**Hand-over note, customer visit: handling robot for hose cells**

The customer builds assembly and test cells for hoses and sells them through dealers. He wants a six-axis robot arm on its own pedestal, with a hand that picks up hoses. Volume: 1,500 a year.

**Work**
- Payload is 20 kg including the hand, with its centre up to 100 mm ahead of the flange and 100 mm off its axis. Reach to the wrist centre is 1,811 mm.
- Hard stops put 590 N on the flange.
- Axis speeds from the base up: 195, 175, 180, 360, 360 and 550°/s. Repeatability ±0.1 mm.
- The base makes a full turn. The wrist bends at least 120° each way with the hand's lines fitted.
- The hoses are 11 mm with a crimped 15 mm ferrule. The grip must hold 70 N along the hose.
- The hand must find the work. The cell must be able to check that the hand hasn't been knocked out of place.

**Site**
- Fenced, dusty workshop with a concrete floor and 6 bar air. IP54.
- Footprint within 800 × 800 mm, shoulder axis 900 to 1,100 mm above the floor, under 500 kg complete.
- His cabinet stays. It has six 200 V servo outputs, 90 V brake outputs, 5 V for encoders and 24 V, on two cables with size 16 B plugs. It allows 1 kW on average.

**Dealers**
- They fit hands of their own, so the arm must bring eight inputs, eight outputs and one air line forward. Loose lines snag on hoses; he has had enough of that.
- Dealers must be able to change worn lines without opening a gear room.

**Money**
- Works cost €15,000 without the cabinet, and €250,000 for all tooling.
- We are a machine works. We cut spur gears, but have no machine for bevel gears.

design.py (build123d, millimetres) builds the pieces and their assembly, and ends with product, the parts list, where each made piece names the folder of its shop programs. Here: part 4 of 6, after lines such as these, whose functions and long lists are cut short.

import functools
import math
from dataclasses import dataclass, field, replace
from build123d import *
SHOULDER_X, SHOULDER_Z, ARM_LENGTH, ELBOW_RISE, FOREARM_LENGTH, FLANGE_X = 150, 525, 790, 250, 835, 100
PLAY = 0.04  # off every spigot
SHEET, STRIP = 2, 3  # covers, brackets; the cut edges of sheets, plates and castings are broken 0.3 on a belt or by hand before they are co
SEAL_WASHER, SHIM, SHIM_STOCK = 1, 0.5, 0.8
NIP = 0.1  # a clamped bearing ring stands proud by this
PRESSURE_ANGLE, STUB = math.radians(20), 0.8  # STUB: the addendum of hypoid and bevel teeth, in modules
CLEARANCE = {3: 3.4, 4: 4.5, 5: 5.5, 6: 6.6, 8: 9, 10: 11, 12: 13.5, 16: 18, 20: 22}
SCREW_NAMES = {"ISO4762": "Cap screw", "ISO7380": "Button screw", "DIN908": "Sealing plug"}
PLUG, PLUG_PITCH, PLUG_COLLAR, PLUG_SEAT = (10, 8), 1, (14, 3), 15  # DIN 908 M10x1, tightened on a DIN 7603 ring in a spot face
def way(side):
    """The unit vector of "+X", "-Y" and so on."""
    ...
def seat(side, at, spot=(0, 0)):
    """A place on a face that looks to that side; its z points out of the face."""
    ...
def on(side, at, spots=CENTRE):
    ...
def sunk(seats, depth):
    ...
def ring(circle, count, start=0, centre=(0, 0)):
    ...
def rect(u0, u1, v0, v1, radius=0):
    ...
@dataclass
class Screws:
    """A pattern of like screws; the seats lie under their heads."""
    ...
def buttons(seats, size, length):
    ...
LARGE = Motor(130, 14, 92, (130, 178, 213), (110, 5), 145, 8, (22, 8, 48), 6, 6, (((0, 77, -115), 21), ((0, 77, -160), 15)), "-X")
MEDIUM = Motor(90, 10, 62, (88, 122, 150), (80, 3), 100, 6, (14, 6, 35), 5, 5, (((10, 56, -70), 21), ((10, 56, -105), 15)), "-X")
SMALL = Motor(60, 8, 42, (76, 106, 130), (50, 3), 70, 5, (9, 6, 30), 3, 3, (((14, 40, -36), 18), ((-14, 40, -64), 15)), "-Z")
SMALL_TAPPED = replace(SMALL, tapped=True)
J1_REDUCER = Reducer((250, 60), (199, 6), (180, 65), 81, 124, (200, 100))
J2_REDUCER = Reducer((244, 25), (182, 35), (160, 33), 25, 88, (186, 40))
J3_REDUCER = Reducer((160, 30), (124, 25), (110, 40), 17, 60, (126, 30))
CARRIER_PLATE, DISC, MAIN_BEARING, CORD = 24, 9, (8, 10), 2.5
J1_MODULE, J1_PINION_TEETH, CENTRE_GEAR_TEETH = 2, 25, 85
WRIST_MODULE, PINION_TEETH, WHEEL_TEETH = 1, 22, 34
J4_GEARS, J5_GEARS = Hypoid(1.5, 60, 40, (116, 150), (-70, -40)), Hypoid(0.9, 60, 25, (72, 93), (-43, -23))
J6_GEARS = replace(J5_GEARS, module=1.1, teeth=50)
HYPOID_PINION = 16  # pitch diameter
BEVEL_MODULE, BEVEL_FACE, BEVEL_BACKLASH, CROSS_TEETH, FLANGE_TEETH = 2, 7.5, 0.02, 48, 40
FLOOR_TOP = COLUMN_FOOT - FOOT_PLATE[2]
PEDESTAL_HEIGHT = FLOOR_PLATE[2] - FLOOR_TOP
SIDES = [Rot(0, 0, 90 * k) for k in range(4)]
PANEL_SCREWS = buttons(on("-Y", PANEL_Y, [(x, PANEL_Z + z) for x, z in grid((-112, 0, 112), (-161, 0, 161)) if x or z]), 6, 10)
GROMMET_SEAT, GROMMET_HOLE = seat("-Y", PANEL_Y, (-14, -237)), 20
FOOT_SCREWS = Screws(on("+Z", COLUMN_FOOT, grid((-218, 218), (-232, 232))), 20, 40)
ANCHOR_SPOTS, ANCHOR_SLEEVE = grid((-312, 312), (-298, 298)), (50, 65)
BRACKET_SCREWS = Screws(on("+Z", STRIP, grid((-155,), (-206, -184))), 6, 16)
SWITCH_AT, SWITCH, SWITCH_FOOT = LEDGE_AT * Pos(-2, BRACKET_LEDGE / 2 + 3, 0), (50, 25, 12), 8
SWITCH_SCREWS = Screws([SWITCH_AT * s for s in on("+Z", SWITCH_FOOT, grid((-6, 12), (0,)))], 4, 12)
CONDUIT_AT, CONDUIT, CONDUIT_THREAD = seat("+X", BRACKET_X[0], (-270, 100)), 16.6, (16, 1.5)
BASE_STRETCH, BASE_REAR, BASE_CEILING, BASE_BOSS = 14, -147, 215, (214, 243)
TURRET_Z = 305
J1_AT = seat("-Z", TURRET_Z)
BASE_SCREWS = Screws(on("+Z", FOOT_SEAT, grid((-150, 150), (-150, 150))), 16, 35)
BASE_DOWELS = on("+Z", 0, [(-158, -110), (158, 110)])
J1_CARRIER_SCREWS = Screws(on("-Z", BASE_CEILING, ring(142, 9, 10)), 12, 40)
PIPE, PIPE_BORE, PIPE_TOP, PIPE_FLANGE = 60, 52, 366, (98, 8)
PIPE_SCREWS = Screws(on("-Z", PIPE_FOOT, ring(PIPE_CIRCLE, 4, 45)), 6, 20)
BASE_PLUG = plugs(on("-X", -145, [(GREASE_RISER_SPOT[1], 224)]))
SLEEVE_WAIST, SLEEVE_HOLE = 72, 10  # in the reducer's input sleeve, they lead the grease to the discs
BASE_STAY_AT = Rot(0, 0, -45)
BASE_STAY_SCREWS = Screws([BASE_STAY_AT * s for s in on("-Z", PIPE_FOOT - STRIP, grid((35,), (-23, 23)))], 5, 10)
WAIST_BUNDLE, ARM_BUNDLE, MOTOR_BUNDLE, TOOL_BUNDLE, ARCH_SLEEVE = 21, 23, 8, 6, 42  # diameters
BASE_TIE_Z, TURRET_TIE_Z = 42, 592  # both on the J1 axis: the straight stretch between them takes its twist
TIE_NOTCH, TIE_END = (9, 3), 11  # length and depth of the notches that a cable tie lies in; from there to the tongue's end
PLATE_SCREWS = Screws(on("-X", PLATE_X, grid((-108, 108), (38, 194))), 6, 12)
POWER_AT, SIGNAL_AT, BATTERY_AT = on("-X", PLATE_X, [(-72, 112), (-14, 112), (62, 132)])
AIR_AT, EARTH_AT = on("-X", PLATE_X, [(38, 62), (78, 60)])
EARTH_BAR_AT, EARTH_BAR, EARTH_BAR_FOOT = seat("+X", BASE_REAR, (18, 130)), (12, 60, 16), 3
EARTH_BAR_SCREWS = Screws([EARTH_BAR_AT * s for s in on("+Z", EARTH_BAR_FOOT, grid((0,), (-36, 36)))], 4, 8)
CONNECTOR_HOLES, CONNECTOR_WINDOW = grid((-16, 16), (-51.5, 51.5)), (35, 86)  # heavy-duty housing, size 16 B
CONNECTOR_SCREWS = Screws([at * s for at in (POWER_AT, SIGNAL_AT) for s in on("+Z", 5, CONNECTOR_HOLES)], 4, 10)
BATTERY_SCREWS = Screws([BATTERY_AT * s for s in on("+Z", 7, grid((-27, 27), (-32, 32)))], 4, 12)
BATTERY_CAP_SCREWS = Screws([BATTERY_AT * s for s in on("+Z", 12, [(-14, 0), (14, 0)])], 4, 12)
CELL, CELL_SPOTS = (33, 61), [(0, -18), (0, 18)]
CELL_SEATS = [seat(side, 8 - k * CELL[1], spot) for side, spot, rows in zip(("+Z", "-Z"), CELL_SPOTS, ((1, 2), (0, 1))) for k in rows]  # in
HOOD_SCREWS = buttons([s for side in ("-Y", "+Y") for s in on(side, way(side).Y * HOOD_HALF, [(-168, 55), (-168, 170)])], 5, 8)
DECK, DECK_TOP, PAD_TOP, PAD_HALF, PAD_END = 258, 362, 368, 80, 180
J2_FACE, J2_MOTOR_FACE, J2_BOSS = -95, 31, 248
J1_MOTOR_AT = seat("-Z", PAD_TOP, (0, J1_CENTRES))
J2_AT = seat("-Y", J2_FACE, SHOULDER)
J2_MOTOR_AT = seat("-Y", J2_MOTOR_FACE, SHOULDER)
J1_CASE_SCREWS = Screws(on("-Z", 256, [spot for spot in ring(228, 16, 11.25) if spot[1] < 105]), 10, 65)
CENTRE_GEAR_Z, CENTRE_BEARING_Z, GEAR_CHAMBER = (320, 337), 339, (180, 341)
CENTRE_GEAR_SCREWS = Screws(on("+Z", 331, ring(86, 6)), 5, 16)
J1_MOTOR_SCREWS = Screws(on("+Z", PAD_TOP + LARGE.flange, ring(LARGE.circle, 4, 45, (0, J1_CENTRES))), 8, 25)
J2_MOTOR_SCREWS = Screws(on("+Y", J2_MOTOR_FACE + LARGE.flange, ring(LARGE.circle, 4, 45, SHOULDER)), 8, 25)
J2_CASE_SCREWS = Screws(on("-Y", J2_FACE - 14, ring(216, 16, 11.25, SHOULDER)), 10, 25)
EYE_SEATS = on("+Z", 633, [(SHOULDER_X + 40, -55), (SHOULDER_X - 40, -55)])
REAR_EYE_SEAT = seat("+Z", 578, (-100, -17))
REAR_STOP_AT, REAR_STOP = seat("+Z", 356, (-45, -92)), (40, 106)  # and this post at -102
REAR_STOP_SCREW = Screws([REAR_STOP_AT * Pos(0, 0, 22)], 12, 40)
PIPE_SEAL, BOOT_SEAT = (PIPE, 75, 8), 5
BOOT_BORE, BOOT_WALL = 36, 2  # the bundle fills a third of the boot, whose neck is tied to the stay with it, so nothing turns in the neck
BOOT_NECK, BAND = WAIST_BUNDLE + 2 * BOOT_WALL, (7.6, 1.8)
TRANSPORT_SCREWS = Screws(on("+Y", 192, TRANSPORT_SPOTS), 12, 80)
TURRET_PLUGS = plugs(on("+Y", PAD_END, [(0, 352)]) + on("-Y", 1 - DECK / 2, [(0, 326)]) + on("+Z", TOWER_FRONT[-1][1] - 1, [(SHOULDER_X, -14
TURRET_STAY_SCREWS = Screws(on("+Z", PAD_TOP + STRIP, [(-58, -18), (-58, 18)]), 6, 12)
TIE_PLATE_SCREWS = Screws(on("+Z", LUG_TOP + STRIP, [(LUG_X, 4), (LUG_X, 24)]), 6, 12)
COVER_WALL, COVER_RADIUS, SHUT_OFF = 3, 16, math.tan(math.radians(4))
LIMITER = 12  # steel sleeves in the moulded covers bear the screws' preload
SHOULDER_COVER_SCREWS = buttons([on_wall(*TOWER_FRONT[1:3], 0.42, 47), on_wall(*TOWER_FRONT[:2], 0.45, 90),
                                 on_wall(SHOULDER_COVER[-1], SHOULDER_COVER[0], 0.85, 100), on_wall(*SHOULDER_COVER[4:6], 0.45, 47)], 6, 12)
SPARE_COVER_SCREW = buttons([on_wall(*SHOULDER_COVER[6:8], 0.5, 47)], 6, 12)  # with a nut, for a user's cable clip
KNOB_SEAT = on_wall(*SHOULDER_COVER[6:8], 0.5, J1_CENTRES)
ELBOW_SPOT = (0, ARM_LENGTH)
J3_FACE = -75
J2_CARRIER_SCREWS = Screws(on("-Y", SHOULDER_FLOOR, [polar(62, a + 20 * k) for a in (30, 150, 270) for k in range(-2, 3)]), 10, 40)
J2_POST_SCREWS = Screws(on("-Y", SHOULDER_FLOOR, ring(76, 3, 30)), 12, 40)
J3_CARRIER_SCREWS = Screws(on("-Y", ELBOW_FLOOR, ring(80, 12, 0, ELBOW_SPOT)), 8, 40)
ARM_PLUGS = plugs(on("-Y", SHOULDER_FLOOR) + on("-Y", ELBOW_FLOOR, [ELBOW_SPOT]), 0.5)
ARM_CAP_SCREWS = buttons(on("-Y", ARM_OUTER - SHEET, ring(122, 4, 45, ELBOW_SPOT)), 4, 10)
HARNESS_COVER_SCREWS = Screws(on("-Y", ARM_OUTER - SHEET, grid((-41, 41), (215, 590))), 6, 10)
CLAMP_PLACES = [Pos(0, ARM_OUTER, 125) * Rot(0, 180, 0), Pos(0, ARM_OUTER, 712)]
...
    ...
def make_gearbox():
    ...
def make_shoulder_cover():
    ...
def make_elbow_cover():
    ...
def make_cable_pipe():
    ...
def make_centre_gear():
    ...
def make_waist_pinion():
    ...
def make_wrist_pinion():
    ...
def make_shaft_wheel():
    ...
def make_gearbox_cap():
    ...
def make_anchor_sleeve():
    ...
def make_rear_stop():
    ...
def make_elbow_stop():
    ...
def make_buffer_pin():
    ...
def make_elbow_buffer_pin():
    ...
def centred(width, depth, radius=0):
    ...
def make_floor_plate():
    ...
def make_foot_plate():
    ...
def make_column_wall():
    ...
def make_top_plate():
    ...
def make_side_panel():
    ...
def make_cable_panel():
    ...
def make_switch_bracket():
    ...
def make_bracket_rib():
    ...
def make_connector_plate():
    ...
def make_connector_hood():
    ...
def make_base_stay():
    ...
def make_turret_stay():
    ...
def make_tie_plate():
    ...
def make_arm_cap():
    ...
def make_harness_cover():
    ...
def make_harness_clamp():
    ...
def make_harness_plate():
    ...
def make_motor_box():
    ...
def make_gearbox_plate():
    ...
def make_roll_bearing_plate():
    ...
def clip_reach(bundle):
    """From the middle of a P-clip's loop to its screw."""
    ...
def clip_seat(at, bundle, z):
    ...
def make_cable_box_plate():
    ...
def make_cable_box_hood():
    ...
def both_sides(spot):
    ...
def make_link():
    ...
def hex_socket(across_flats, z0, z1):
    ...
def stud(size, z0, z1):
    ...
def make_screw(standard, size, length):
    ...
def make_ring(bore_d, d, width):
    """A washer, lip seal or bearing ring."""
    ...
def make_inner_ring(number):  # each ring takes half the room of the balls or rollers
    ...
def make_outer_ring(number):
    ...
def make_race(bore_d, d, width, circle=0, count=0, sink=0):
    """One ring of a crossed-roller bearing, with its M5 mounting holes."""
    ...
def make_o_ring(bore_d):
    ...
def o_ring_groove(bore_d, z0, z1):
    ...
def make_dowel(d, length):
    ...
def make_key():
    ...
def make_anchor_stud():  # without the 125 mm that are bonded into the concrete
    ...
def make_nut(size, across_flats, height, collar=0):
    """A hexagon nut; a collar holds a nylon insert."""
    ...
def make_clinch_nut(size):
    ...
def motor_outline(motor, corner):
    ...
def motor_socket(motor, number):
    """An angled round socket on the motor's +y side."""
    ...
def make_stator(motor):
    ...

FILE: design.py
@piece
def make_rotor(motor):
    shaft, shoulder, tip = motor.shaft
    with BuildPart() as rotor:
        turned("Z", -motor.lengths[1] - 10, [(shaft + 3, 10.2 - motor.lengths[0]), (0.55 * motor.square, -motor.flange - 4.2), (shaft + 3, shoulder), (shaft - PLAY / 2, tip)])
        prism("X", 0, shaft / 2 + 0.4 * motor.key, key_outline(motor.key, shoulder + 2, tip - 2))
        tap(on("+Z", tip), motor.end_screw, 3 * motor.end_screw)
    return rotor.part


@piece
def make_brake(motor):
    with BuildPart() as brake:
        prism("Z", -motor.lengths[1], -motor.lengths[0], motor_outline(motor, motor.corner))
        if -motor.sockets[1][0][2] > motor.lengths[0]:
            motor_socket(motor, 1)
        rod(motor.shaft[0] + 3.1, -motor.lengths[1], 0, mode=Mode.SUBTRACT)
    return brake.part


@piece
def make_encoder(motor):
    foot = inset(motor_outline(motor, motor.corner), 0.1 * motor.square)
    with BuildPart() as encoder:
        lofted("Z", [(-motor.lengths[1], foot), (0.08 * motor.square - motor.lengths[2], inset(foot, 2)), (-motor.lengths[2], inset(foot, 0.08 * motor.square))])
        rod(motor.shaft[0] + 4, -motor.lengths[1] - 11, 0, mode=Mode.SUBTRACT)
    return encoder.part


def reducer_levels(reducer):
    """The two faces between which the cycloid discs lie."""
    top = reducer.carrier[1] - CARRIER_PLATE
    return top - 2 * DISC - 1, top


REDUCER_SCREWS = {J1_REDUCER: (J1_CASE_SCREWS.within(J1_AT), [J1_CARRIER_SCREWS.within(J1_AT)]),
                  J2_REDUCER: (J2_CASE_SCREWS.within(J2_AT), [s.within(seat("-Y", J2_FACE)) for s in (J2_CARRIER_SCREWS, J2_POST_SCREWS)]),
                  J3_REDUCER: (J3_CASE_SCREWS.within(J3_AT), [J3_CARRIER_SCREWS.within(seat("-Y", J3_FACE, ELBOW_SPOT))])}


@piece
def make_reducer_case(reducer):
    screws = REDUCER_SCREWS[reducer][0]
    grip = screws.seats[0].position.Z
    with BuildPart() as case:
        turned("Z", -reducer.spigot[1], [(reducer.spigot[0] - PLAY, 0), reducer.flange], [(reducer.carrier[0] + 0.1, reducer.flange[1])], 1)
        clearance(screws, grip, sink=reducer.flange[1] - grip)
        o_ring_groove(reducer.o_rings[0], 0, 2)
    return case.part


@piece
def make_reducer_carrier(reducer):
    (low, high), (d, top) = reducer_levels(reducer), reducer.carrier
    section, width = MAIN_BEARING
    with BuildPart() as carrier:
        turned("Z", high, [(d - 2 * section, high + width), (d - PLAY, top)])
        rod(d - 2 * section, low - width, low)
        rod(0.2 * d, low, high, on("+Z", 0, ring(reducer.cranks, 3, 30)))  # posts through the discs
        rod(reducer.hole, low - width, high + 4, mode=Mode.SUBTRACT)
        rod(min(reducer.hole, PIPE + 2), high, top, mode=Mode.SUBTRACT)
        rod(0.1 * d, low - width, high + 5, on("+Z", 0, ring(reducer.cranks, 3, 90)), Mode.SUBTRACT)
        for screws in REDUCER_SCREWS[reducer][1]:
            threads(screws, round(screws.seats[0].position.Z - top, 3))
        o_ring_groove(reducer.o_rings[1], top - 2, top)
    return carrier.part


def make_main_bearing(reducer):
    return make_ring(reducer.carrier[0] - 2 * MAIN_BEARING[0] + 0.1, reducer.carrier[0] + 0.1, MAIN_BEARING[1] - 0.1)


@piece
def make_cycloid_disc(reducer):  # without its lobes
    d = reducer.carrier[0]
    with BuildPart() as disc:
        tube(reducer.hole, d - 1, 0, DISC)
        rod(0.2 * d + 4, 0, DISC, on("+Z", 0, ring(reducer.cranks, 3, 30)), Mode.SUBTRACT)
        rod(0.16 * d, 0, DISC, on("+Z", 0, ring(reducer.cranks, 3, 90)), Mode.SUBTRACT)
    return disc.part


@piece
def make_crankshaft(reducer):  # with its spur gear, at the pitch circle
    (low, high), d = reducer_levels(reducer), reducer.carrier[0]
    rear = low - MAIN_BEARING[1]
    with BuildPart() as crank:
        turned("Z", rear - 9, [(reducer.cranks - reducer.hole, rear - 1), (0.1 * d, low), (0.16 * d, high), (0.1 * d, high + 5)])
    return crank.part


@piece
def make_input_sleeve():
    top, journal = CENTRE_GEAR_Z[0] + 2, J1_REDUCER.hole - 0.2
    upper, lower = (TURRET_Z - z for z in reducer_levels(J1_REDUCER))
    with BuildPart() as sleeve:
        turned("Z", 260.2, [(journal, lower), (SLEEVE_WAIST, upper), (journal, top - 10), (100 - PLAY, top)], [(63, top)])
        for side in ("+X", "+Y"):
            rod(SLEEVE_HOLE, -journal / 2, journal / 2, on(side, 0, [(0, (lower + upper) / 2)]), Mode.SUBTRACT)
        threads(CENTRE_GEAR_SCREWS, 9, 10)
    return sleeve.part


@piece
def make_input_gear(motor, reducer, length):
    shaft, shoulder, tip = motor.shaft
    with BuildPart() as gear:
        turned("Z", shoulder, [(shaft + 14, tip + 8), (reducer.hole - 0.2, length)], [(shaft, tip + 0.5), (CLEARANCE[motor.end_screw], length)])
        keyway(shaft, motor.key, shoulder, tip)
    return gear.part


@piece
def make_hypoid_pinion(gears, ring_z, length, cup):
    """Cut on its shaft, from the joint face of the gear chamber; the head passes through the needle cup."""
    start, end = (ring_z + x for x in gears.thread)
    barrel = [(cup[1] - 2, length - cup[2] - 2)] if cup is DRIVE_CUP else []
    with BuildPart() as pinion:
        turned("Z", WHEEL_Z[0] - LOCK_NUT[1] - 2, [(WHEEL_BORE - PLAY / 2, 0.5), (BEARINGS["30202"][0] + 0.01, SHAFT_SHOULDER), *barrel, (cup[0] - PLAY, start),
                                                   (HYPOID_PINION + 2 * STUB * gears.module, end)], lead=0.4)
        add(make_key(), mode=Mode.SUBTRACT)
        pinion_tooth(gears, ring_z)
    return pinion.part


@piece
def make_roll_ring():
    (inner, outer), back = J4_GEARS.band, J4_BEARING_X - SHIM
    with BuildPart() as gear:
        turned("X", J4_RING_X - STUB * J4_GEARS.module, [(outer, J4_BEARING_X - 8), (110, back)], [(inner, J4_RING_X + 9), (80, back)])
        clearance(J4_INNER_SCREWS, 13)
        ring_teeth(J4_GEARS, Plane((J4_RING_X, 0, 0), way("+Z"), way("-X")).location)
    return gear.part


@piece
def make_bend_ring():
    (inner, outer), back, web = J5_GEARS.band, J5_BEARING_BACK - SHIM, J5_RING_Y + 1
    with BuildPart() as gear:
        turned("Y", J5_RING_Y - STUB * J5_GEARS.module, [(outer, back), (BEARINGS["7013"][0] - PLAY, HUB_STEP)], [(inner, web), (HUB_PILOT, HUB_STEP)], 0.3)
        clearance(J5_INNER_SCREWS, 4, sink=4)
        dowel_slots(flipped(J5_RING_DOWELS), 6, 6.5)
        ring_teeth(J5_GEARS, seat("-Y", J5_RING_Y))
    return gear.part


@piece
def make_cross_ring():
    (inner, outer), back, web, tips = J6_GEARS.band, J6_RING_Y - 7, J6_RING_Y - 2, J6_RING_Y + STUB * J6_GEARS.module
    with BuildPart() as gear:
        spun([(0, CROSS_END), (31, CROSS_END), (31, back), (outer, back), (outer, tips), (inner, tips), (inner, web), (44, web), (33, web + 6), (33, HUB_END - SHIM), (0, HUB_END - SHIM)], on("+Y", 0))
        prism("Y", back, HUB_END, spline_outline(SPLINE[0] - 2, SPLINE[0]), Mode.SUBTRACT)
        ring_teeth(J6_GEARS, seat("+Y", J6_RING_Y))
    return gear.part


@piece
def make_cross_bevel():
    """Cut on its splined shaft, whose journal and tip stay clear of ring and washer on the thinnest shims."""
    inner, end, journal = -CROSS_BEARING_Y[0], CROSS_END + 1.5, BEARINGS["32905"][0] + 0.01
    rim, shoulder = bevel_rim(CROSS_TEETH, FLANGE_TEETH), -HUB_END - 1
    with BuildPart() as gear:
        spun([(0, shoulder), (journal, shoulder), (journal, inner - SHIM), (33, inner - SHIM), (33, inner - 4), (rim[0][0] - 6, inner - 4), *rim, (rim[-1][0] - 6, inner - 11), (0, inner - 11)], on("-Y", 0))
        prism("Y", end, -shoulder, spline_outline(SPLINE[0] - 2.2, SPLINE[0] - 0.2))
        tap(on("-Y", end), 6, 15)
        bevel_teeth(CROSS_TEETH, FLANGE_TEETH, seat("-Y", 0) * Rot(0, 0, 180 / CROSS_TEETH))
    return gear.part


@piece
def make_flange_bevel():
    rim, back, hole = bevel_rim(FLANGE_TEETH, CROSS_TEETH), J6_BEARING_X[0] - SHIM, 55 + PLAY / 2
    with BuildPart() as gear:
        spun([(hole, back), (76, back), (76, rim[0][1] + 2), *rim, (hole, rim[-1][1])], on("+X", 0))
        threads(BEVEL_SCREWS, 18 + SHIM)
        dowel_slots([s * Rot(0, 0, BEVEL_START) for s in flipped(BEVEL_DOWELS)], 4, 7)
        bevel_teeth(FLANGE_TEETH, CROSS_TEETH, seat("+X", 0))
    return gear.part


@piece
def make_eyebolt(size, collar, length):
    """Its ring is as thick as the thread, and as wide inside as the collar."""
    with BuildPart() as eye:
        spun([(0, 0), (collar, 0), (collar, 0.3 * size), (size + 4, 0.8 * size), (0, 0.8 * size)])
        with Locations(Pos(0, 0, collar / 2 + size + 0.5) * Rot(0, 90, 0)):
            Torus((collar + size) / 2, size / 2)
        stud(size, -length, 0)
    return eye.part


@piece
def make_buffer(size):
    d, length = size[0], size[1] - STOP_HEAD[1]
    with BuildPart() as buffer:
        turned("Z", 0, [(d, length)], [(STOP_PIN - 1, length)], 1)  # stretched onto its pin
    return buffer.part


@piece
def make_sight_glass():
    with BuildPart() as glass:
        turned("Z", 0, [(26, 5)], lead=1)
        hex_socket(12, 2, 5)
        stud(16, -9, 0)
    return glass.part


@piece
def make_cover_plug():
    with BuildPart() as plug:
        turned("Z", -COVER_WALL - 4, [(25.2, -COVER_WALL), (24, 0), (50, 15)], lead=1.2)
    return plug.part


@piece
def make_connector():
    with BuildPart() as housing:
        prism("Z", 0, 5, centred(43, 113, 4))
        prism("Z", -14, 28, centred(34, 85, 3))
        prism("Z", 12, 28, centred(28, 78, 2), Mode.SUBTRACT)
        rod(4.5, 0, 5, on("+Z", 0, CONNECTOR_HOLES), Mode.SUBTRACT)
    return housing.part


@piece
def make_battery_case():
    depth = 2 * CELL[1] - 8
    with BuildPart() as case:
        prism("Z", 0, 8, centred(66, 84, 4))
        prism("Z", -depth - 3, 0, centred(39, 75, 16))
        rod(CELL[0] + 0.4, -depth, 8, on("+Z", 0, CELL_SPOTS), Mode.SUBTRACT)
        clearance(BATTERY_SCREWS.within(BATTERY_AT), 7, sink=1)
        threads(BATTERY_CAP_SCREWS.within(BATTERY_AT), 4)
    return case.part


@piece
def make_battery_cap():
    with BuildPart() as cap:
        prism("Z", 8, 12, centred(42, 80, 12))
        clearance(BATTERY_CAP_SCREWS.within(BATTERY_AT), 4)
    return cap.part


@piece
def make_cell():
    with BuildPart() as cell:
        turned("Z", 0, [(CELL[0], CELL[1] - 1.5), (9, CELL[1])])
    return cell.part


@piece
def make_bulkhead(size, across_flats, bore_d, height):
    """A push-in union that a nut draws onto a panel; behind the panel it takes the arm's 6 mm hose."""
    with BuildPart() as union:
        prism("Z", 0, 5, ring(across_flats / math.cos(math.pi / 6), 6))
        rod(across_flats - 1, 0, height)
        rod(size, -12, 0)
        rod(6, -12, 0, mode=Mode.SUBTRACT)
        rod(bore_d, 0, height, mode=Mode.SUBTRACT)
    return union.part


@piece
def make_tool_socket():
    with BuildPart() as socket:
        prism("Z", 0, 4, ring(SOCKET_FLATS / math.cos(math.pi / 6), 6))
        rod(SOCKET_THREAD[0], -12, SOCKET_MOUTH)
    return socket.part


@piece
def make_waist_boot():
    d, tie, body = PIPE_SEAL[1], TURRET_TIE_Z - PAD_TOP, BOOT_BORE + 2 * BOOT_WALL
    outside = [(d, -BOOT_SEAT), (d, 5), (body, 50), (body, tie - 36), (BOOT_NECK, tie - 18), (BOOT_NECK, tie + 6)]
    inside = [(d - 9, -BOOT_SEAT), (d - 9, 4), *((size - 2 * BOOT_WALL, z) for size, z in outside[2:])]
    with BuildPart() as boot:
        spun(outside + inside[::-1])
    return boot.part


@piece
def make_boot_tie():
    (width, thickness), r, half = BAND, BOOT_NECK / 2, 14 - TIE_NOTCH[1]
    loop = [(-r - STRIP, -half), (-r, -half), (-1, -r), (r, -r, r - 0.5), (r, r, r - 0.5), (-1, r), (-r, half), (-r - STRIP, half)]
    with BuildPart() as tie:
        prism("Z", -width / 2, width / 2, inset(loop, -thickness))
        prism("Z", -width / 2, width / 2, loop, Mode.SUBTRACT)
    return tie.part


@piece
def make_earth_bar():
    screws = EARTH_BAR_SCREWS.within(EARTH_BAR_AT)
    with BuildPart() as bar:
        prism("Z", 0, EARTH_BAR_FOOT, centred(EARTH_BAR[0], EARTH_BAR[1] + 24, 2))
        prism("Z", 0, EARTH_BAR[2], centred(*EARTH_BAR[:2]))
        clearance(screws, EARTH_BAR_FOOT)
    return bar.part


@piece
def make_wrap_tie():
    loop = rect(-20 - WRAP_CLOTH, 20, -20 - WRAP_CLOTH, 20 + WRAP_CLOTH, 5 + WRAP_CLOTH)
    with BuildPart() as tie:
        prism("X", *WRAP_TIE_X, inset(loop, -1.2))
        prism("X", *WRAP_TIE_X, loop, Mode.SUBTRACT)
    return tie.part


@piece
def make_hose_bush():
    (bore_d, hole, collar, height), wall = HOSE_BUSH, WEB_FACE - HAND_BACK
    with BuildPart() as bush:
        turned("Z", -wall - 1.5, [(hole + 1.6, -wall), (hole, 0), (collar, height)], [(bore_d, height)])
    return bush.part


@piece
def make_probe():
    with BuildPart() as probe:
        turned("Z", 0, [PROBE_COLLAR, PROBE_NECK, (PROBE_THREAD[0], PROBE_NOSE[1])], lead=0.2)
    return probe.part


@piece
def make_probe_cap():
    with BuildPart() as cap:
        rod(PROBE_CAP[0], PROBE_NOSE[1], PROBE_CAP[1])
        fillet(cap.edges().sort_by(Axis.Z)[-1], 1.5)
    return cap.part


@piece
def make_grommet():
    with BuildPart() as grommet:
        turned("Z", -SHEET - 2, [(GROMMET_HOLE + 1.6, -SHEET), (GROMMET_HOLE, 0), (GROMMET_HOLE + 4, 2)], [(16.6, 2)])
    return grommet.part


@piece
def make_earth_stud():
    with BuildPart() as part:
        prism("Z", 0, 4, ring(11.5, 6))
        stud(6, -14, 0)
    return part.part


@piece
def make_limit_switch():
    with BuildPart() as switch:
        prism("Z", 0, SWITCH[2], centred(*SWITCH[:2], 2))
        chamfer(switch.edges().group_by(Axis.Z)[-1], 0.8)
        clearance(SWITCH_SCREWS.within(SWITCH_AT), SWITCH_FOOT, sink=SWITCH[2] - SWITCH_FOOT)
    return switch.part


@piece
def make_conduit_gland():
    with BuildPart() as gland:
        turned("Z", -9, [(CONDUIT_THREAD[0], 0), (21, 14)], [(8, 4), (CONDUIT, 14)])
        prism("Z", 0, 4, ring(22 / math.cos(math.pi / 6), 6))
        rod(8, 0, 4, mode=Mode.SUBTRACT)
    return gland.part


@piece
def make_conduit_elbow():
    out, back = FITTING_REACH
    bend = 28
    with BuildPart() as elbow:
        with BuildLine(Plane.XZ) as path:
            FilletPolyline((0, 0), (0, out), (-back, out), radius=bend)
        prism("Z", 0, 5, centred(56, 56, 5))
        for d, mode in ((FITTING - 4, Mode.ADD), (FITTING_BORE, Mode.SUBTRACT)):
            with BuildSketch():
                Circle(d / 2)
            sweep(path=path.line, mode=mode)
        tube(40, FITTING, 22, 36)
        tube(40, FITTING + 3, back - 24, back, on("-X", 0, [(0, out)]))
        rod(ARCH_SLEEVE + 0.5, back - 20, back, on("-X", 0, [(0, out)]), Mode.SUBTRACT)
        clearance(FITTING_SCREWS.within(FITTING_AT), 5)
    return elbow.part


@piece
def make_angled_gland():
    out, along = GLAND_REACH
    with BuildPart() as gland:
        with BuildLine(Plane.YZ) as path:
            FilletPolyline((0, 0), (0, out), (along, out), radius=out - 1)
        prism("Z", 0, 4, rect(-18, 18, -24, 24, 3))
        for d, mode in ((23, Mode.ADD), (19, Mode.SUBTRACT)):
            with BuildSketch():
                Circle(d / 2)
            sweep(path=path.line, mode=mode)
        tube(MOTOR_BUNDLE + 1, 25, along - 8, along, on("+Y", 0, [(0, out)]))
        clearance(GLAND_PLATE_SCREWS.within(GLAND_PLATE_AT), 4)
    return gland.part


@piece
def make_clip(bundle):
    reach = clip_reach(bundle)
    with BuildPart() as clip:
        rod(bundle + 2 * CLIP_BAND, -6, 6, on("+Y", 0))
        prism("Z", -1, 1, rect(0, reach + 6, -6, 6))
        rod(bundle, -6, 6, on("+Y", 0), Mode.SUBTRACT)
        rod(5.3, -1, 1, on("+Z", 0, [(reach, 0)]), Mode.SUBTRACT)
    return clip.part


@piece
def make_spacer(length):
    with BuildPart() as spacer:
        prism("Z", 0, length, ring(9.2, 6))
        stud(5, -6, 0)
        tap(on("+Z", length), 5, 9)
    return spacer.part


@piece
def make_wrist_sleeve():
    x0, x1, neck = FOREARM_MOUTH - FOREARM_LENGTH, HEAD_REAR_X - 1, BUSH_COLLAR[0] + CLOTH
    narrow, wide = SLEEVE_SWELL
    folds = [(neck, x0), (neck, x0 + 20), *(fold for x in TUCKS for fold in ((wide, x), (narrow, x - TUCK))), (neck, x1 - 20), (neck, x1)]
    with BuildPart() as sleeve:
        with BuildSketch() as cloth:
            with BuildLine():
                Polyline([(x, d / 2) for d, x in folds])
                offset(amount=CLOTH / 2)
            make_face()
        revolve(cloth.sketch, Axis.X)
    return sleeve.part

@piece
def make_cylinder():
    """From its mounting face, the rod toward +z."""
    with BuildPart() as cylinder:
        prism("Z", -CYLINDER_LENGTH, 0, CYLINDER_SQUARE)
        rod(25, PISTON[0] + STROKE[0], PISTON[1] + STROKE[1], mode=Mode.SUBTRACT)
        rod(10, PISTON[1], 0, mode=Mode.SUBTRACT)
        rod(5.5, -CYLINDER_LENGTH, 0, on("+Z", 0, ring(40, 4, 45)), Mode.SUBTRACT)
        tube(TOOL_HOSE[0], 9, -CYLINDER_LENGTH - 14, -CYLINDER_LENGTH, on("+Z", 0, CYLINDER_PORTS))  # push-in fittings
    return cylinder.part


@piece
def make_piston_rod():
    shoulder = SHELF_X[1] - SHELF_X[0]
    with BuildPart() as piston:
        rod(24.9, *PISTON)
        rod(10 - PLAY, PISTON[1], shoulder)
        stud(6, shoulder, shoulder + 9)
    return piston.part


@piece
def make_valve():
    with BuildPart() as valve:
        prism("Z", *VALVE_Z, VALVE)
        tube(TOOL_HOSE[0], 9, VALVE_PORT_X, VALVE[0][0], on("+X", 0, VALVE_PORTS))
        threads(VALVE_SCREWS, HAND_WALL)
    return valve.part


@piece
def make_work_hose():
    with BuildPart() as hose:
        with BuildLine() as path:
            FilletPolyline((0, 0, 0), HOSE_KNEE.position, (HOSE_KNEE * Pos(0, 0, 150)).position, radius=380)
        with BuildSketch():
            Circle(HOSE / 2)
        sweep(path=path.line)
    return hose.part


@piece
def make_hose_stop():
    with BuildPart() as stop:
        Sphere(25)
        rod(HOSE, -25, 25, mode=Mode.SUBTRACT)
    return stop.part


# ================================================================ putting it together
COPIES, BODIES, SHAPES, NUTS = {}, {"frame": []}, {}, {}


def fit(name, body, shape, *places):
    """Copies of a piece on one body; their names are kept for the product's lists."""
    SHAPES[name] = shape
    for place in places:
        copy = f"{name}-{len(named(name)) + 1}"
        COPIES[copy] = place
        BODIES.setdefault(body, []).append(copy)
    return [place * shape for place in places]


def fasten(screws, body, *frames):
    name, before = f"{SCREW_NAMES[screws.standard]} M{screws.size}x{screws.length}", len(COPIES)
    placed = fit(name, body, make_screw(screws.standard, screws.size, screws.length), *(frame * s for frame in frames for s in screws.seats))
    screws.copies.extend(list(COPIES)[before:])
    return placed


def plug_rings(screws, body, frame):
    """The sealing rings under a pattern of plugs."""
    before = len(COPIES)
    placed = fit("Plug ring", body, make_ring(screws.size + 0.2, PLUG_COLLAR[0], SEAL_WASHER), *(frame * s for s in sunk(screws.seats, SEAL_WASHER)))
    screws.rings.extend(list(COPIES)[before:])
    return placed


def on_washers(screws):
    return replace(screws, seats=sunk(screws.seats, -SEAL_WASHER))


def clinch(sheet, body, size):
    """The nuts of one size in a sheet's holes."""
    before = len(COPIES)
    seats = [s for cut in SHAPES[sheet].cuts if cut.get("nut") == size for s in flipped(sunk(cut["seats"], cut["wall"]))]
    placed = fit(f"Clinch nut M{size}", body, make_clinch_nut(size), *(COPIES[f"{sheet}-1"] * s for s in seats))
    NUTS.setdefault(sheet, []).extend(list(COPIES)[before:])
    return placed


def named(*names):
    """All copies of these pieces; a copy's own name stands for itself."""
    return [copy for name in names for copy in COPIES if name in (copy, copy.rpartition("-")[0])]


def at(frame, *point):
    return [round(c, 3) for c in (frame * Pos(*(point or (0, 0, 0)))).position]


def toward(frame, side):
    return [round(c, 6) for c in (frame * Pos(way(side) if isinstance(side, str) else Vector(side).normalized())).position - frame.position]


def up(frame, z):
    return frame * Pos(0, 0, z)


def main_bearings(reducer, frame):
    low, high = reducer_levels(reducer)
    return make_main_bearing(reducer), up(frame, high), up(frame, low - MAIN_BEARING[1])


def discs(reducer, frame):
    return make_cycloid_disc(reducer), *(up(frame, reducer_levels(reducer)[0] + 0.1 + k * (DISC + 0.8)) for k in (0, 1))


def cranks(reducer, frame):
    return make_crankshaft(reducer), *(frame * s for s in on("+Z", 0, ring(reducer.cranks, 3, 90)))


def case_ring(reducer, frame):
    return make_o_ring(reducer.o_rings[0]), up(frame, 1)


def carrier_ring(reducer, frame):
    return make_o_ring(reducer.o_rings[1]), up(frame, reducer.carrier[1] - 1)


def motor_ring(motor, *frames):
    return make_o_ring(motor.spigot[0] + 2), *(up(frame, -1) for frame in frames)


def in_mesh(motor_angle, shaft_turn=0):
    """The turn that brings the teeth of a wrist motor's pinion into the gaps of its wheel."""
    return Rot(0, 0, motor_angle + 180 + (motor_angle - shaft_turn + 180 / WHEEL_TEETH) * WHEEL_TEETH / PINION_TEETH)


def drive_pinion(gears):
    return make_hypoid_pinion(gears, FOREARM_LENGTH - WRIST_JOINT, DRIVE_SHAFT_LENGTH, DRIVE_CUP)


def links(frame):
    outer = LINK_BUSH[1] / 2 + STRIP
    return make_link(), *(frame * seat("-Y", y, TAIL_PIN) * Rot(0, 0, LINK_LEAN - 90) for y in (STRIP - outer, outer))


def link_pins(frame, side, out=LINK_BUSH[1] / 2 + STRIP):
    return [frame * s for s in on(side, way(side).Y * out, [TAIL_PIN, CROSSHEAD_PIN])]


def link_bushes(frame):
    d, length = LINK_BUSH
    return make_ring(LINK_BOLT[0] + PLAY, d - PLAY, length), *link_pins(frame, "+Y", -length / 2)


def pivots(side):
    return [GRIPPER * s for s in on(side, way(side).Y * GRIPPER_SIDE, both_sides(PIVOT))]


# Motors, and their rotors and shafts, turned so that their teeth mesh; a shaft's x points to its hypoid ring.
M1, M2, M3 = TURRET * J1_MOTOR_AT, TURRET * J2_MOTOR_AT, ELBOW * J3_MOTOR_AT
M4, M5, M6 = (FOREARM * place for place in (J4_MOTOR_AT, J5_MOTOR_AT, J6_MOTOR_AT))
S4, S5, S6 = FOREARM * J4_SHAFT_AT, FOREARM * J5_SHAFT_AT, FOREARM * J6_SHAFT_AT * Rot(0, 0, 180)
R1, R4 = M1 * Rot(0, 0, 90), M4 * in_mesh(J4_MOTOR_ANGLE)
R5, R6 = M5 * Rot(0, 0, 90) * in_mesh(MOTOR_ANGLES[0]), M6 * Rot(0, 0, 90) * in_mesh(MOTOR_ANGLES[1], 180)
CENTRE_GEAR = TURRET * Rot(0, 0, 90 + 180 / CENTRE_GEAR_TEETH)
CASE1, CASE2, CASE3 = TURRET * J1_AT, TURRET * J2_AT, ELBOW * J3_AT
CARRIER1, CARRIER2, CARRIER3 = BASE * J1_AT, ARM * seat("-Y", J2_FACE), ARM * seat("-Y", J3_FACE, ELBOW_SPOT)
CYLINDER, WORK = GRIPPER * seat("+X", SHELF_X[0]), GRIPPER * HOSE_SEAT
FAR_FINGER, FAR_JAW = GRIPPER * Rot(180, 0, 0), GRIPPER * Pos(sum(JAW_X), 0, 0) * Rot(0, 180, 0)
J2_INPUT, J3_INPUT = 144, 113  # lengths from the motor's face
END_SCREWS = {"J1": Screws(on("+Z", LARGE.shaft[2] + 3.5), 6, 16), "J2": Screws(on("+Z", J2_INPUT), 6, 110), "J3": Screws(on("+Z", J3_INPUT), 5, 90),
              "pinion": Screws(on("+Z", SMALL.shaft[2] + 2), 3, 8), "cross": buttons(on("-Y", CROSS_END - 3), 6, 16)}
NUT_Z = WHEEL_Z[0] - LOCK_NUT[1]
CLIP_SCREWS = buttons(on("+Z", 1), 5, 8)
BOX_WALL = CABLE_BOX_Y[0] + STRIP

if __name__ == "__main__":
    assembly = Compound(children=[
        *fit("Floor plate", "frame", make_floor_plate(), BASE),  # Floor plate
        *fit("Anchor stud", "frame", make_anchor_stud(), *(BASE * s for s in on("+Z", 150 - PEDESTAL_HEIGHT, ANCHOR_SPOTS))),  # Anchor stud
        *fit("Anchor sleeve", "frame", make_anchor_sleeve(), *(BASE * s for s in on("+Z", FLOOR_TOP, ANCHOR_SPOTS))),  # Anchor sleeve
        *fit("Anchor nut", "frame", make_nut(16, 24, 14.8), *(BASE * s for s in on("+Z", FLOOR_TOP + ANCHOR_SLEEVE[1], ANCHOR_SPOTS))),  # Anchor nut
        *fit("Foot plate", "frame", make_foot_plate(), BASE),  # Foot plate
        *fit("Column wall", "frame", make_column_wall(), *(BASE * side for side in SIDES)),  # Column wall
        *fit("Top plate", "frame", make_top_plate(), BASE),  # Top plate
        *fasten(FOOT_SCREWS, "frame", BASE),  # Cap screw M20x40
        *fit("Cable panel", "frame", make_cable_panel(), *(BASE * side for side in SIDES[::3])),  # Cable panel
        *fit("Side panel", "frame", make_side_panel(), *(BASE * side for side in SIDES[1:3])),  # Side panel
        *fasten(PANEL_SCREWS, "frame", *(BASE * side for side in SIDES)),  # Button screw M6x10
        *fit("Grommet", "frame", make_grommet(), *(BASE * side * GROMMET_SEAT for side in SIDES[::3])),  # Grommet
        *fit("Switch bracket", "frame", make_switch_bracket(), BASE),  # Switch bracket
        *fit("Bracket rib", "frame", make_bracket_rib(), BASE),  # Bracket rib
        *fasten(BRACKET_SCREWS, "frame", BASE),  # Cap screw M6x16
        *fit("Limit switch", "frame", make_limit_switch(), BASE * SWITCH_AT),  # Limit switch
        *fasten(SWITCH_SCREWS, "frame", BASE),  # Cap screw M4x12
        *fit("Conduit gland", "frame", make_conduit_gland(), BASE * CONDUIT_AT),  # Conduit gland
        *fit("Gland nut", "frame", make_nut(CONDUIT_THREAD[0], 19, 3), up(BASE * CONDUIT_AT, -STRIP - 3)),  # Gland nut
        *fit("Base", "frame", make_base(), BASE),  # Base
        *fasten(BASE_SCREWS, "frame", BASE),  # Cap screw M16x35
        *fasten(BASE_PLUG, "frame", BASE),  # Sealing plug M10x8
        *plug_rings(BASE_PLUG, "frame", BASE),  # Plug ring
        *fit("Base dowel", "frame", make_dowel(10, 24), *(up(BASE * s, -12) for s in BASE_DOWELS)),  # Base dowel
        *fit("Cable pipe", "frame", make_cable_pipe(), BASE),  # Cable pipe
        *fit("Pipe O-ring", "frame", make_o_ring(PIPE), up(BASE, BASE_CEILING + CORD / 2 + 0.4)),  # Pipe O-ring
        *fasten(PIPE_SCREWS, "frame", BASE),  # Cap screw M6x20
        *fit("Base stay", "frame", make_base_stay(), BASE * BASE_STAY_AT),  # Base stay
        *fasten(BASE_STAY_SCREWS, "frame", BASE),  # Cap screw M5x10
        *fit("Connector plate", "frame", make_connector_plate(), BASE),  # Connector plate
        *clinch("Connector plate", "frame", 4),  # Clinch nut M4
        *clinch("Connector plate", "frame", 5),  # Clinch nut M5
        *fasten(PLATE_SCREWS, "frame", BASE),  # Cap screw M6x12
        *fit("Power connector", "frame", make_connector(), BASE * POWER_AT),  # Power connector
        *fit("Signal connector", "frame", make_connector(), BASE * SIGNAL_AT),  # Signal connector
        *fasten(CONNECTOR_SCREWS, "frame", BASE),  # Cap screw M4x10
        *fit("Battery case", "frame", make_battery_case(), BASE * BATTERY_AT),  # Battery case
        *fasten(BATTERY_SCREWS, "frame", BASE),  # Cap screw M4x12
        *fit("Cell", "frame", make_cell(), *(BASE * BATTERY_AT * s for s in CELL_SEATS)),  # Cell
        *fit("Battery cap", "frame", make_battery_cap(), BASE * BATTERY_AT),  # Battery cap
        *fasten(BATTERY_CAP_SCREWS, "frame", BASE),  # Cap screw M4x12
        *fit("Air union", "frame", make_bulkhead(14, 17, 6, 12), BASE * AIR_AT),  # Air union
        *fit("Union nut", "frame", make_nut(14, 17, 4), up(BASE * AIR_AT, -STRIP - 4)),  # Union nut
        *fit("Earth stud", "frame", make_earth_stud(), BASE * EARTH_AT),  # Earth stud
        *fit("Earth nut", "frame", make_nut(6, 10, 5.2), up(BASE * EARTH_AT, -STRIP - 6.2)),  # Earth nut
        *fit("Earth bar", "frame", make_earth_bar(), BASE * EARTH_BAR_AT),  # Earth bar
        *fasten(EARTH_BAR_SCREWS, "frame", BASE),  # Cap screw M4x8
        *fit("Connector hood", "frame", make_connector_hood(), BASE),  # Connector hood
        *fasten(HOOD_SCREWS, "frame", BASE),  # Button screw M5x8
        *fit("J1 reducer case", "turret", make_reducer_case(J1_REDUCER), CASE1),  # J1 reducer case
        *fit("J1 main bearing", "turret", *main_bearings(J1_REDUCER, CASE1)),  # J1 main bearing
        *fit("J1 reducer carrier", "frame", make_reducer_carrier(J1_REDUCER), CARRIER1),  # J1 reducer carrier
        *fit("J1 cycloid disc", "frame", *discs(J1_REDUCER, CARRIER1)),  # J1 cycloid disc
        *fit("J1 crankshaft", "frame", *cranks(J1_REDUCER, CARRIER1)),  # J1 crankshaft
        *fit("J1 case O-ring", "turret", *case_ring(J1_REDUCER, CASE1)),  # J1 case O-ring
        *fit("J1 carrier O-ring", "frame", *carrier_ring(J1_REDUCER, CARRIER1)),  # J1 carrier O-ring
        *fasten(J1_CARRIER_SCREWS, "frame", BASE),  # Cap screw M12x40
        *fasten(J1_CASE_SCREWS, "turret", TURRET),  # Cap screw M10x65
        *fit("J1 input sleeve", "centre gear", make_input_sleeve(), CENTRE_GEAR),  # J1 input sleeve
        *fit("Centre gear", "centre gear", make_centre_gear(), CENTRE_GEAR),  # Centre gear
        *fasten(CENTRE_GEAR_SCREWS, "centre gear", CENTRE_GEAR),  # Cap screw M5x16
        *fit("Bearing 6814 inner ring", "centre gear", make_inner_ring("6814"), up(TURRET, CENTRE_BEARING_Z)),  # Bearing 6814 inner ring
        *fit("Bearing 6814 outer ring", "turret", make_outer_ring("6814"), up(TURRET, CENTRE_BEARING_Z)),  # Bearing 6814 outer ring
        *fit("Turret", "turret", make_turret(), TURRET),  # Turret
        *fit("Pipe seal", "turret", make_ring(*PIPE_SEAL), TURRET * seat("-Z", PAD_TOP - BOOT_SEAT)),  # Pipe seal
        *fit("Waist boot", "turret", make_waist_boot(), up(TURRET, PAD_TOP)),  # Waist boot
        *fit("Main motor stator", "turret", make_stator(LARGE), M1, M2),  # Main motor stator
        *fit("Main motor brake", "turret", make_brake(LARGE), M1, M2),  # Main motor brake
        *fit("Main motor encoder", "turret", make_encoder(LARGE), M1, M2),  # Main motor encoder
        *fit("Main motor O-ring", "turret", *motor_ring(LARGE, M1, M2)),  # Main motor O-ring
        *fasten(J1_MOTOR_SCREWS, "turret", TURRET),  # Cap screw M8x25
        *fasten(J2_MOTOR_SCREWS, "turret", TURRET),  # Cap screw M8x25
        *fit("Main motor rotor", "J1 rotor", make_rotor(LARGE), R1),  # Main motor rotor
        *fit("Waist pinion", "J1 rotor", make_waist_pinion(), R1),  # Waist pinion
        *fit("End washer", "J1 rotor", make_ring(6.6, 30, 3), up(R1, LARGE.shaft[2] + 0.5)),  # End washer
        *fasten(END_SCREWS["J1"], "J1 rotor", R1),  # Cap screw M6x16
        *fit("Main motor rotor", "J2 rotor", make_rotor(LARGE), M2),  # Main motor rotor
        *fit("J2 input gear", "J2 rotor", make_input_gear(LARGE, J2_REDUCER, J2_INPUT), M2),  # J2 input gear
        *fasten(END_SCREWS["J2"], "J2 rotor", M2),  # Cap screw M6x110
        *fit("Eyebolt", "turret", make_eyebolt(10, 25, 17), TURRET * EYE_SEATS[0] * Rot(0, 0, -20)),  # Eyebolt
        *fit("Rear eyebolt", "turret", make_eyebolt(12, 30, 20.5), TURRET * REAR_EYE_SEAT * Rot(0, 0, 90)),  # Rear eyebolt
        *fit("Rear stop", "turret", make_rear_stop(), TURRET * REAR_STOP_AT),  # Rear stop
        *fasten(REAR_STOP_SCREW, "turret", TURRET),  # Cap screw M12x40
        *fasten(TRANSPORT_SCREWS, "turret", TURRET),  # Cap screw M12x80
        *fasten(TURRET_PLUGS, "turret", TURRET),  # Sealing plug M10x8
        *plug_rings(TURRET_PLUGS, "turret", TURRET),  # Plug ring
        *fit("Turret stay", "turret", make_turret_stay(), TURRET),  # Turret stay
        *fasten(TURRET_STAY_SCREWS, "turret", TURRET),  # Cap screw M6x12
        *fit("Boot tie", "turret", make_boot_tie(), up(TURRET, TURRET_TIE_Z)),  # Boot tie
        *fit("Tie plate", "turret", make_tie_plate(), TURRET),  # Tie plate
        *fasten(TIE_PLATE_SCREWS, "turret", TURRET),  # Cap screw M6x12
        *fit("Shoulder cover", "turret", make_shoulder_cover(), TURRET),  # Shoulder cover
        *fasten(SHOULDER_COVER_SCREWS, "turret", TURRET),  # Button screw M6x12
        *fasten(SPARE_COVER_SCREW, "turret", TURRET),  # Button screw M6x12
        *fit("Cover nut", "turret", make_nut(6, 10, 5.2), *(TURRET * s for s in flipped(sunk(SPARE_COVER_SCREW.seats, COVER_WALL)))),  # Cover nut
        *fit("Cover sleeve", "turret", make_ring(6.4, LIMITER + 0.08, COVER_WALL), *(TURRET * s for s in sunk(SHOULDER_COVER_SCREWS.seats + SPARE_COVER_SCREW.seats, COVER_WALL))),  # Cover sleeve
        *fit("Cover plug", "turret", make_cover_plug(), TURRET * KNOB_SEAT),  # Cover plug
        *fit("J2 reducer case", "turret", make_reducer_case(J2_REDUCER), CASE2),  # J2 reducer case
        *fit("J2 main bearing", "turret", *main_bearings(J2_REDUCER, CASE2)),  # J2 main bearing
        *fit("J2 reducer carrier", "upper arm", make_reducer_carrier(J2_REDUCER), CARRIER2),  # J2 reducer carrier
        *fit("J2 cycloid disc", "upper arm", *discs(J2_REDUCER, CARRIER2)),  # J2 cycloid disc
        *fit("J2 crankshaft", "upper arm", *cranks(J2_REDUCER, CARRIER2)),  # J2 crankshaft
        *fit("J2 case O-ring", "turret", *case_ring(J2_REDUCER, CASE2)),  # J2 case O-ring
        *fit("J2 carrier O-ring", "upper arm", *carrier_ring(J2_REDUCER, CARRIER2)),  # J2 carrier O-ring
        *fasten(J2_CASE_SCREWS, "turret", TURRET),  # Cap screw M10x25
        *fit("Upper arm", "upper arm", make_upper_arm(), ARM),  # Upper arm
        *fasten(J2_CARRIER_SCREWS, "upper arm", ARM),  # Cap screw M10x40
        *fasten(J2_POST_SCREWS, "upper arm", ARM),  # Cap screw M12x40
        *fasten(J3_CARRIER_SCREWS, "upper arm", ARM),  # Cap screw M8x40
        *fasten(ARM_PLUGS, "upper arm", ARM),  # Sealing plug M10x8
        *plug_rings(ARM_PLUGS, "upper arm", ARM),  # Plug ring
        *fit("Arm cap", "upper arm", make_arm_cap(), ARM),  # Arm cap
        *fasten(ARM_CAP_SCREWS, "upper arm", ARM),  # Button screw M4x10
        *fit("Harness clamp", "upper arm", make_harness_clamp(), *(ARM * place for place in CLAMP_PLACES)),  # Harness clamp
        *fasten(CLAMP_SCREWS, "upper arm", ARM),  # Cap screw M6x10
        *fit("Harness cover", "upper arm", make_harness_cover(), ARM),  # Harness cover
        *fasten(HARNESS_COVER_SCREWS, "upper arm", ARM),  # Cap screw M6x10
        *fit("Buffer", "upper arm", make_buffer(BUFFER), ARM * BUFFER_SEAT),  # Buffer
        *fit("Buffer pin", "upper arm", make_buffer_pin(), ARM * BUFFER_SEAT),  # Buffer pin
        *fasten(BUFFER_SCREW, "upper arm", ARM),  # Cap screw M8x100
        *fit("Elbow buffer", "upper arm", make_buffer(ELBOW_BUFFER), ARM * ELBOW_BUFFER_SEAT),  # Elbow buffer
        *fit("Elbow buffer pin", "upper arm", make_elbow_buffer_pin(), ARM * ELBOW_BUFFER_SEAT),  # Elbow buffer pin
        *fasten(ELBOW_BUFFER_SCREW, "upper arm", ARM),  # Cap screw M8x70
        *fit("J3 reducer case", "elbow", make_reducer_case(J3_REDUCER), CASE3),  # J3 reducer case
        *fit("J3 main bearing", "elbow", *main_bearings(J3_REDUCER, CASE3)),  # J3 main bearing
        *fit("J3 reducer carrier", "upper arm", make_reducer_carrier(J3_REDUCER), CARRIER3),  # J3 reducer carrier
        *fit("J3 cycloid disc", "upper arm", *discs(J3_REDUCER, CARRIER3)),  # J3 cycloid disc
        *fit("J3 crankshaft", "upper arm", *cranks(J3_REDUCER, CARRIER3)),  # J3 crankshaft
        *fit("J3 case O-ring", "elbow", *case_ring(J3_REDUCER, CASE3)),  # J3 case O-ring
        *fit("J3 carrier O-ring", "upper arm", *carrier_ring(J3_REDUCER, CARRIER3)),  # J3 carrier O-ring
        *fasten(J3_CASE_SCREWS, "elbow", ELBOW),  # Cap screw M6x35
        *fit("Elbow casing", "elbow", make_elbow_casing(), ELBOW),  # Elbow casing
        *fasten(SPARE_STOP_SCREWS, "elbow", ELBOW),  # Button screw M6x12
        *fasten(CASING_PLUGS, "elbow", ELBOW),  # Sealing plug M10x8
        *plug_rings(CASING_PLUGS, "elbow", ELBOW),  # Plug ring
        *fit("Elbow stop", "elbow", make_elbow_stop(), ELBOW * ELBOW_STOP_AT),  # Elbow stop
        *fasten(ELBOW_STOP_SCREW, "elbow", ELBOW),  # Cap screw M12x40
        *fit("Elbow motor stator", "elbow", make_stator(MEDIUM), M3),  # Elbow motor stator
        *fit("Elbow motor brake", "elbow", make_brake(MEDIUM), M3),  # Elbow motor brake
        *fit("Elbow motor encoder", "elbow", make_encoder(MEDIUM), M3),  # Elbow motor encoder
        *fit("Elbow motor O-ring", "elbow", *motor_ring(MEDIUM, M3)),  # Elbow motor O-ring
        *fasten(J3_MOTOR_SCREWS, "elbow", ELBOW),  # Cap screw M6x20
        *fit("Elbow motor rotor", "J3 rotor", make_rotor(MEDIUM), M3),  # Elbow motor rotor
        *fit("J3 input gear", "J3 rotor", make_input_gear(MEDIUM, J3_REDUCER, J3_INPUT), M3),  # J3 input gear
        *fasten(END_SCREWS["J3"], "J3 rotor", M3),  # Cap screw M5x90
        *fit("Elbow cover", "elbow", make_elbow_cover(), ELBOW),  # Elbow cover
        *fasten(ELBOW_COVER_SCREWS, "elbow", ELBOW),  # Button screw M6x12
        *fit("Cover sleeve", "elbow", make_ring(6.4, LIMITER + 0.08, COVER_WALL), *(ELBOW * s for s in sunk(ELBOW_COVER_SCREWS.seats, COVER_WALL))),  # Cover sleeve
        *fit("Harness plate", "elbow", make_harness_plate(), ELBOW),  # Harness plate
        *clinch("Harness plate", "elbow", 5),  # Clinch nut M5
        *fasten(HARNESS_PLATE_SCREWS, "elbow", ELBOW),  # Cap screw M6x12
        *fit("Motor box", "elbow", make_motor_box(), ELBOW),  # Motor box
        *clinch("Motor box", "elbow", 4),  # Clinch nut M4
        *fasten(BOX_FLOOR_SCREWS, "elbow", ELBOW),  # Button screw M5x8
        *fasten(BOX_SIDE_SCREW, "elbow", ELBOW),  # Button screw M5x8
        *fit("Reducing union", "elbow", make_bulkhead(14, 17, TOOL_HOSE[0], 12), ELBOW * TOOL_AIR_AT),  # Reducing union
        *fit("Union nut", "elbow", make_nut(14, 17, 4), up(ELBOW * TOOL_AIR_AT, -SHEET - 4)),  # Union nut
        *fit("Tool socket", "elbow", make_tool_socket(), ELBOW * TOOL_SOCKET_AT),  # Tool socket
        *fit("Socket nut", "elbow", make_nut(SOCKET_THREAD[0], SOCKET_FLATS, SOCKET_NUT), up(ELBOW * TOOL_SOCKET_AT, -SHEET - SOCKET_NUT)),  # Socket nut
        *fit("Conduit elbow", "elbow", make_conduit_elbow(), ELBOW * FITTING_AT),  # Conduit elbow
        *fit("Cable insert", "elbow", make_ring(TOOL_BUNDLE, FITTING_BORE + 0.4, INSERT_X[1] - INSERT_X[0]), ELBOW * INSERT_AT),  # Cable insert
        *fasten(FITTING_SCREWS, "elbow", ELBOW),  # Cap screw M4x10
        *fit("Gearbox", "elbow", make_gearbox(), FOREARM),  # Gearbox
        *fasten(GEARBOX_SCREWS, "elbow", FOREARM),  # Cap screw M8x45
        *fasten(GEARBOX_PLUGS, "elbow", FOREARM),  # Sealing plug M10x8
        *plug_rings(GEARBOX_PLUGS, "elbow", FOREARM),  # Plug ring
        *fit("Housing dowel", "elbow", make_dowel(6, 16), *(up(FOREARM * s, -8) for s in GEARBOX_DOWELS)),  # Housing dowel
        *fit("Sight glass", "elbow", make_sight_glass(), FOREARM * SIGHT_SEAT),  # Sight glass
        *fit("Angled gland", "elbow", make_angled_gland(), FOREARM * GLAND_PLATE_AT),  # Angled gland
        *fasten(GLAND_PLATE_SCREWS, "elbow", FOREARM),  # Cap screw M4x8

        *fit("J4 bearing outer ring", "elbow", make_race(124, 165, 22, 148, 10, 6), FOREARM * seat("+X", J4_BEARING_X)),  # J4 bearing outer ring
        *fasten(J4_OUTER_SCREWS, "elbow", FOREARM),  # Cap screw M5x25
        *fit("J4 front seal", "elbow", make_ring(115, 140, 12), FOREARM * seat("-X", GEARBOX_X[1])),  # J4 front seal
        *fit("Gearbox cap", "elbow", make_gearbox_cap(), FOREARM),  # Gearbox cap
        *fasten(CAP_SCREWS, "elbow", FOREARM),  # Cap screw M4x12
        *fit("J4 rear seal", "elbow", make_ring(70, 85, 7), FOREARM * seat("+X", CAP_X[0] + 3)),  # J4 rear seal
        *fit("Gearbox plate", "elbow", make_gearbox_plate(), FOREARM),  # Gearbox plate
        *clinch("Gearbox plate", "elbow", 5),  # Clinch nut M5
        *clinch("Gearbox plate", "elbow", 6),  # Clinch nut M6
        *fasten(REAR_PLATE_SCREWS, "elbow", FOREARM),  # Button screw M5x12
        *fit("Cable box plate", "elbow", make_cable_box_plate(), FOREARM),  # Cable box plate
        *clinch("Cable box plate", "elbow", 5),  # Clinch nut M5
        *fasten(CABLE_BOX_FOOT_SCREWS, "elbow", FOREARM),  # Cap screw M6x10
        *fasten(CABLE_BOX_EDGE_SCREWS, "elbow", FOREARM),  # Button screw M5x8
        *fit("Long spacer", "elbow", make_spacer(-BOX_WALL - 1), *(FOREARM * clip_seat(*clip, BOX_WALL) for clip in BOX_CLIPS)),  # Long spacer
        *fit("Sleeve clip", "elbow", make_clip(ARCH_SLEEVE), FOREARM * ARCH_CLIP_AT),  # Sleeve clip
        *fit("Loop clip", "elbow", make_clip(TOOL_BUNDLE), FOREARM * LOOP_CLIP_AT),  # Loop clip
        *fasten(CLIP_SCREWS, "elbow", *(FOREARM * clip_seat(*clip, 0) for clip in BOX_CLIPS)),  # Button screw M5x8
        *fit("Cable box hood", "elbow", make_cable_box_hood(), FOREARM),  # Cable box hood
        *fasten(CABLE_BOX_SCREWS, "elbow", FOREARM),  # Button screw M5x8
        *fasten(HOOD_TAB_SCREWS, "elbow", FOREARM),  # Button screw M5x8
        *fit("Roll motor stator", "elbow", make_stator(SMALL), M4),  # Roll motor stator
        *fit("Roll motor brake", "elbow", make_brake(SMALL), M4),  # Roll motor brake
        *fit("Roll motor encoder", "elbow", make_encoder(SMALL), M4),  # Roll motor encoder
        *fit("Wrist motor O-ring", "elbow", *motor_ring(SMALL, M4)),  # Wrist motor O-ring
        *fasten(J4_MOTOR_SCREWS, "elbow", FOREARM),  # Cap screw M5x16
        *fit("Wrist motor stator", "forearm", make_stator(SMALL_TAPPED), M5, M6),  # Wrist motor stator
        *fit("Wrist motor brake", "forearm", make_brake(SMALL_TAPPED), M5, M6),  # Wrist motor brake
        *fit("Wrist motor encoder", "forearm", make_encoder(SMALL_TAPPED), M5, M6),  # Wrist motor encoder
        *fit("Wrist motor O-ring", "forearm", *motor_ring(SMALL_TAPPED, M5, M6)),  # Wrist motor O-ring
        *fit("Motor seal washer", "forearm", make_ring(5.7, 9, SEAL_WASHER), *(FOREARM * s for s in WRIST_MOTOR_SCREWS.seats)),  # Motor seal washer
        *fasten(on_washers(WRIST_MOTOR_SCREWS), "forearm", FOREARM),  # Cap screw M5x16
        *fit("Roll motor rotor", "J4 rotor", make_rotor(SMALL), R4),  # Roll motor rotor
        *fit("Wrist pinion", "J4 rotor", make_wrist_pinion(), R4),  # Wrist pinion
        *fit("Wrist pinion washer", "J4 rotor", make_ring(3.2, 14, 1.5), up(R4, SMALL.shaft[2] + 0.5)),  # Wrist pinion washer
        *fasten(END_SCREWS["pinion"], "J4 rotor", R4),  # Cap screw M3x8
        *fit("J4 hypoid pinion", "J4 shaft", make_hypoid_pinion(J4_GEARS, -GEARBOX_FOOT, J4_SHAFT_LENGTH, ROLL_CUP), S4),  # J4 hypoid pinion
        *fit("Needle cup 20", "elbow", make_ring(*ROLL_CUP), up(S4, J4_SHAFT_LENGTH - ROLL_CUP[2])),  # Needle cup 20
        *fit("Pinion shim", "elbow", make_ring(28, 34.9, SHIM), up(S4, SHAFT_SHOULDER)),  # Pinion shim
        *fit("Bearing 30202 inner ring", "J4 shaft", make_inner_ring("30202"), up(S4, -NIP)),  # Bearing 30202 inner ring
        *fit("Bearing 30202 outer ring", "elbow", make_outer_ring("30202"), up(S4, -NIP)),  # Bearing 30202 outer ring
        *fit("Shaft key", "J4 shaft", make_key(), S4),  # Shaft key
        *fit("Shaft wheel", "J4 shaft", make_shaft_wheel(), S4),  # Shaft wheel
        *fit("Shaft nut", "J4 shaft", make_nut(WHEEL_BORE, *LOCK_NUT), up(S4, NUT_Z)),  # Shaft nut
        *fit("Roll bearing plate", "elbow", make_roll_bearing_plate(), FOREARM),  # Roll bearing plate
        *fasten(ROLL_PLATE_SCREWS, "elbow", FOREARM),  # Cap screw M6x20
        *fit("Wrist motor rotor", "J5 rotor", make_rotor(SMALL), R5),  # Wrist motor rotor
        *fit("Wrist pinion", "J5 rotor", make_wrist_pinion(), R5),  # Wrist pinion
        *fit("Wrist pinion washer", "J5 rotor", make_ring(3.2, 14, 1.5), up(R5, SMALL.shaft[2] + 0.5)),  # Wrist pinion washer
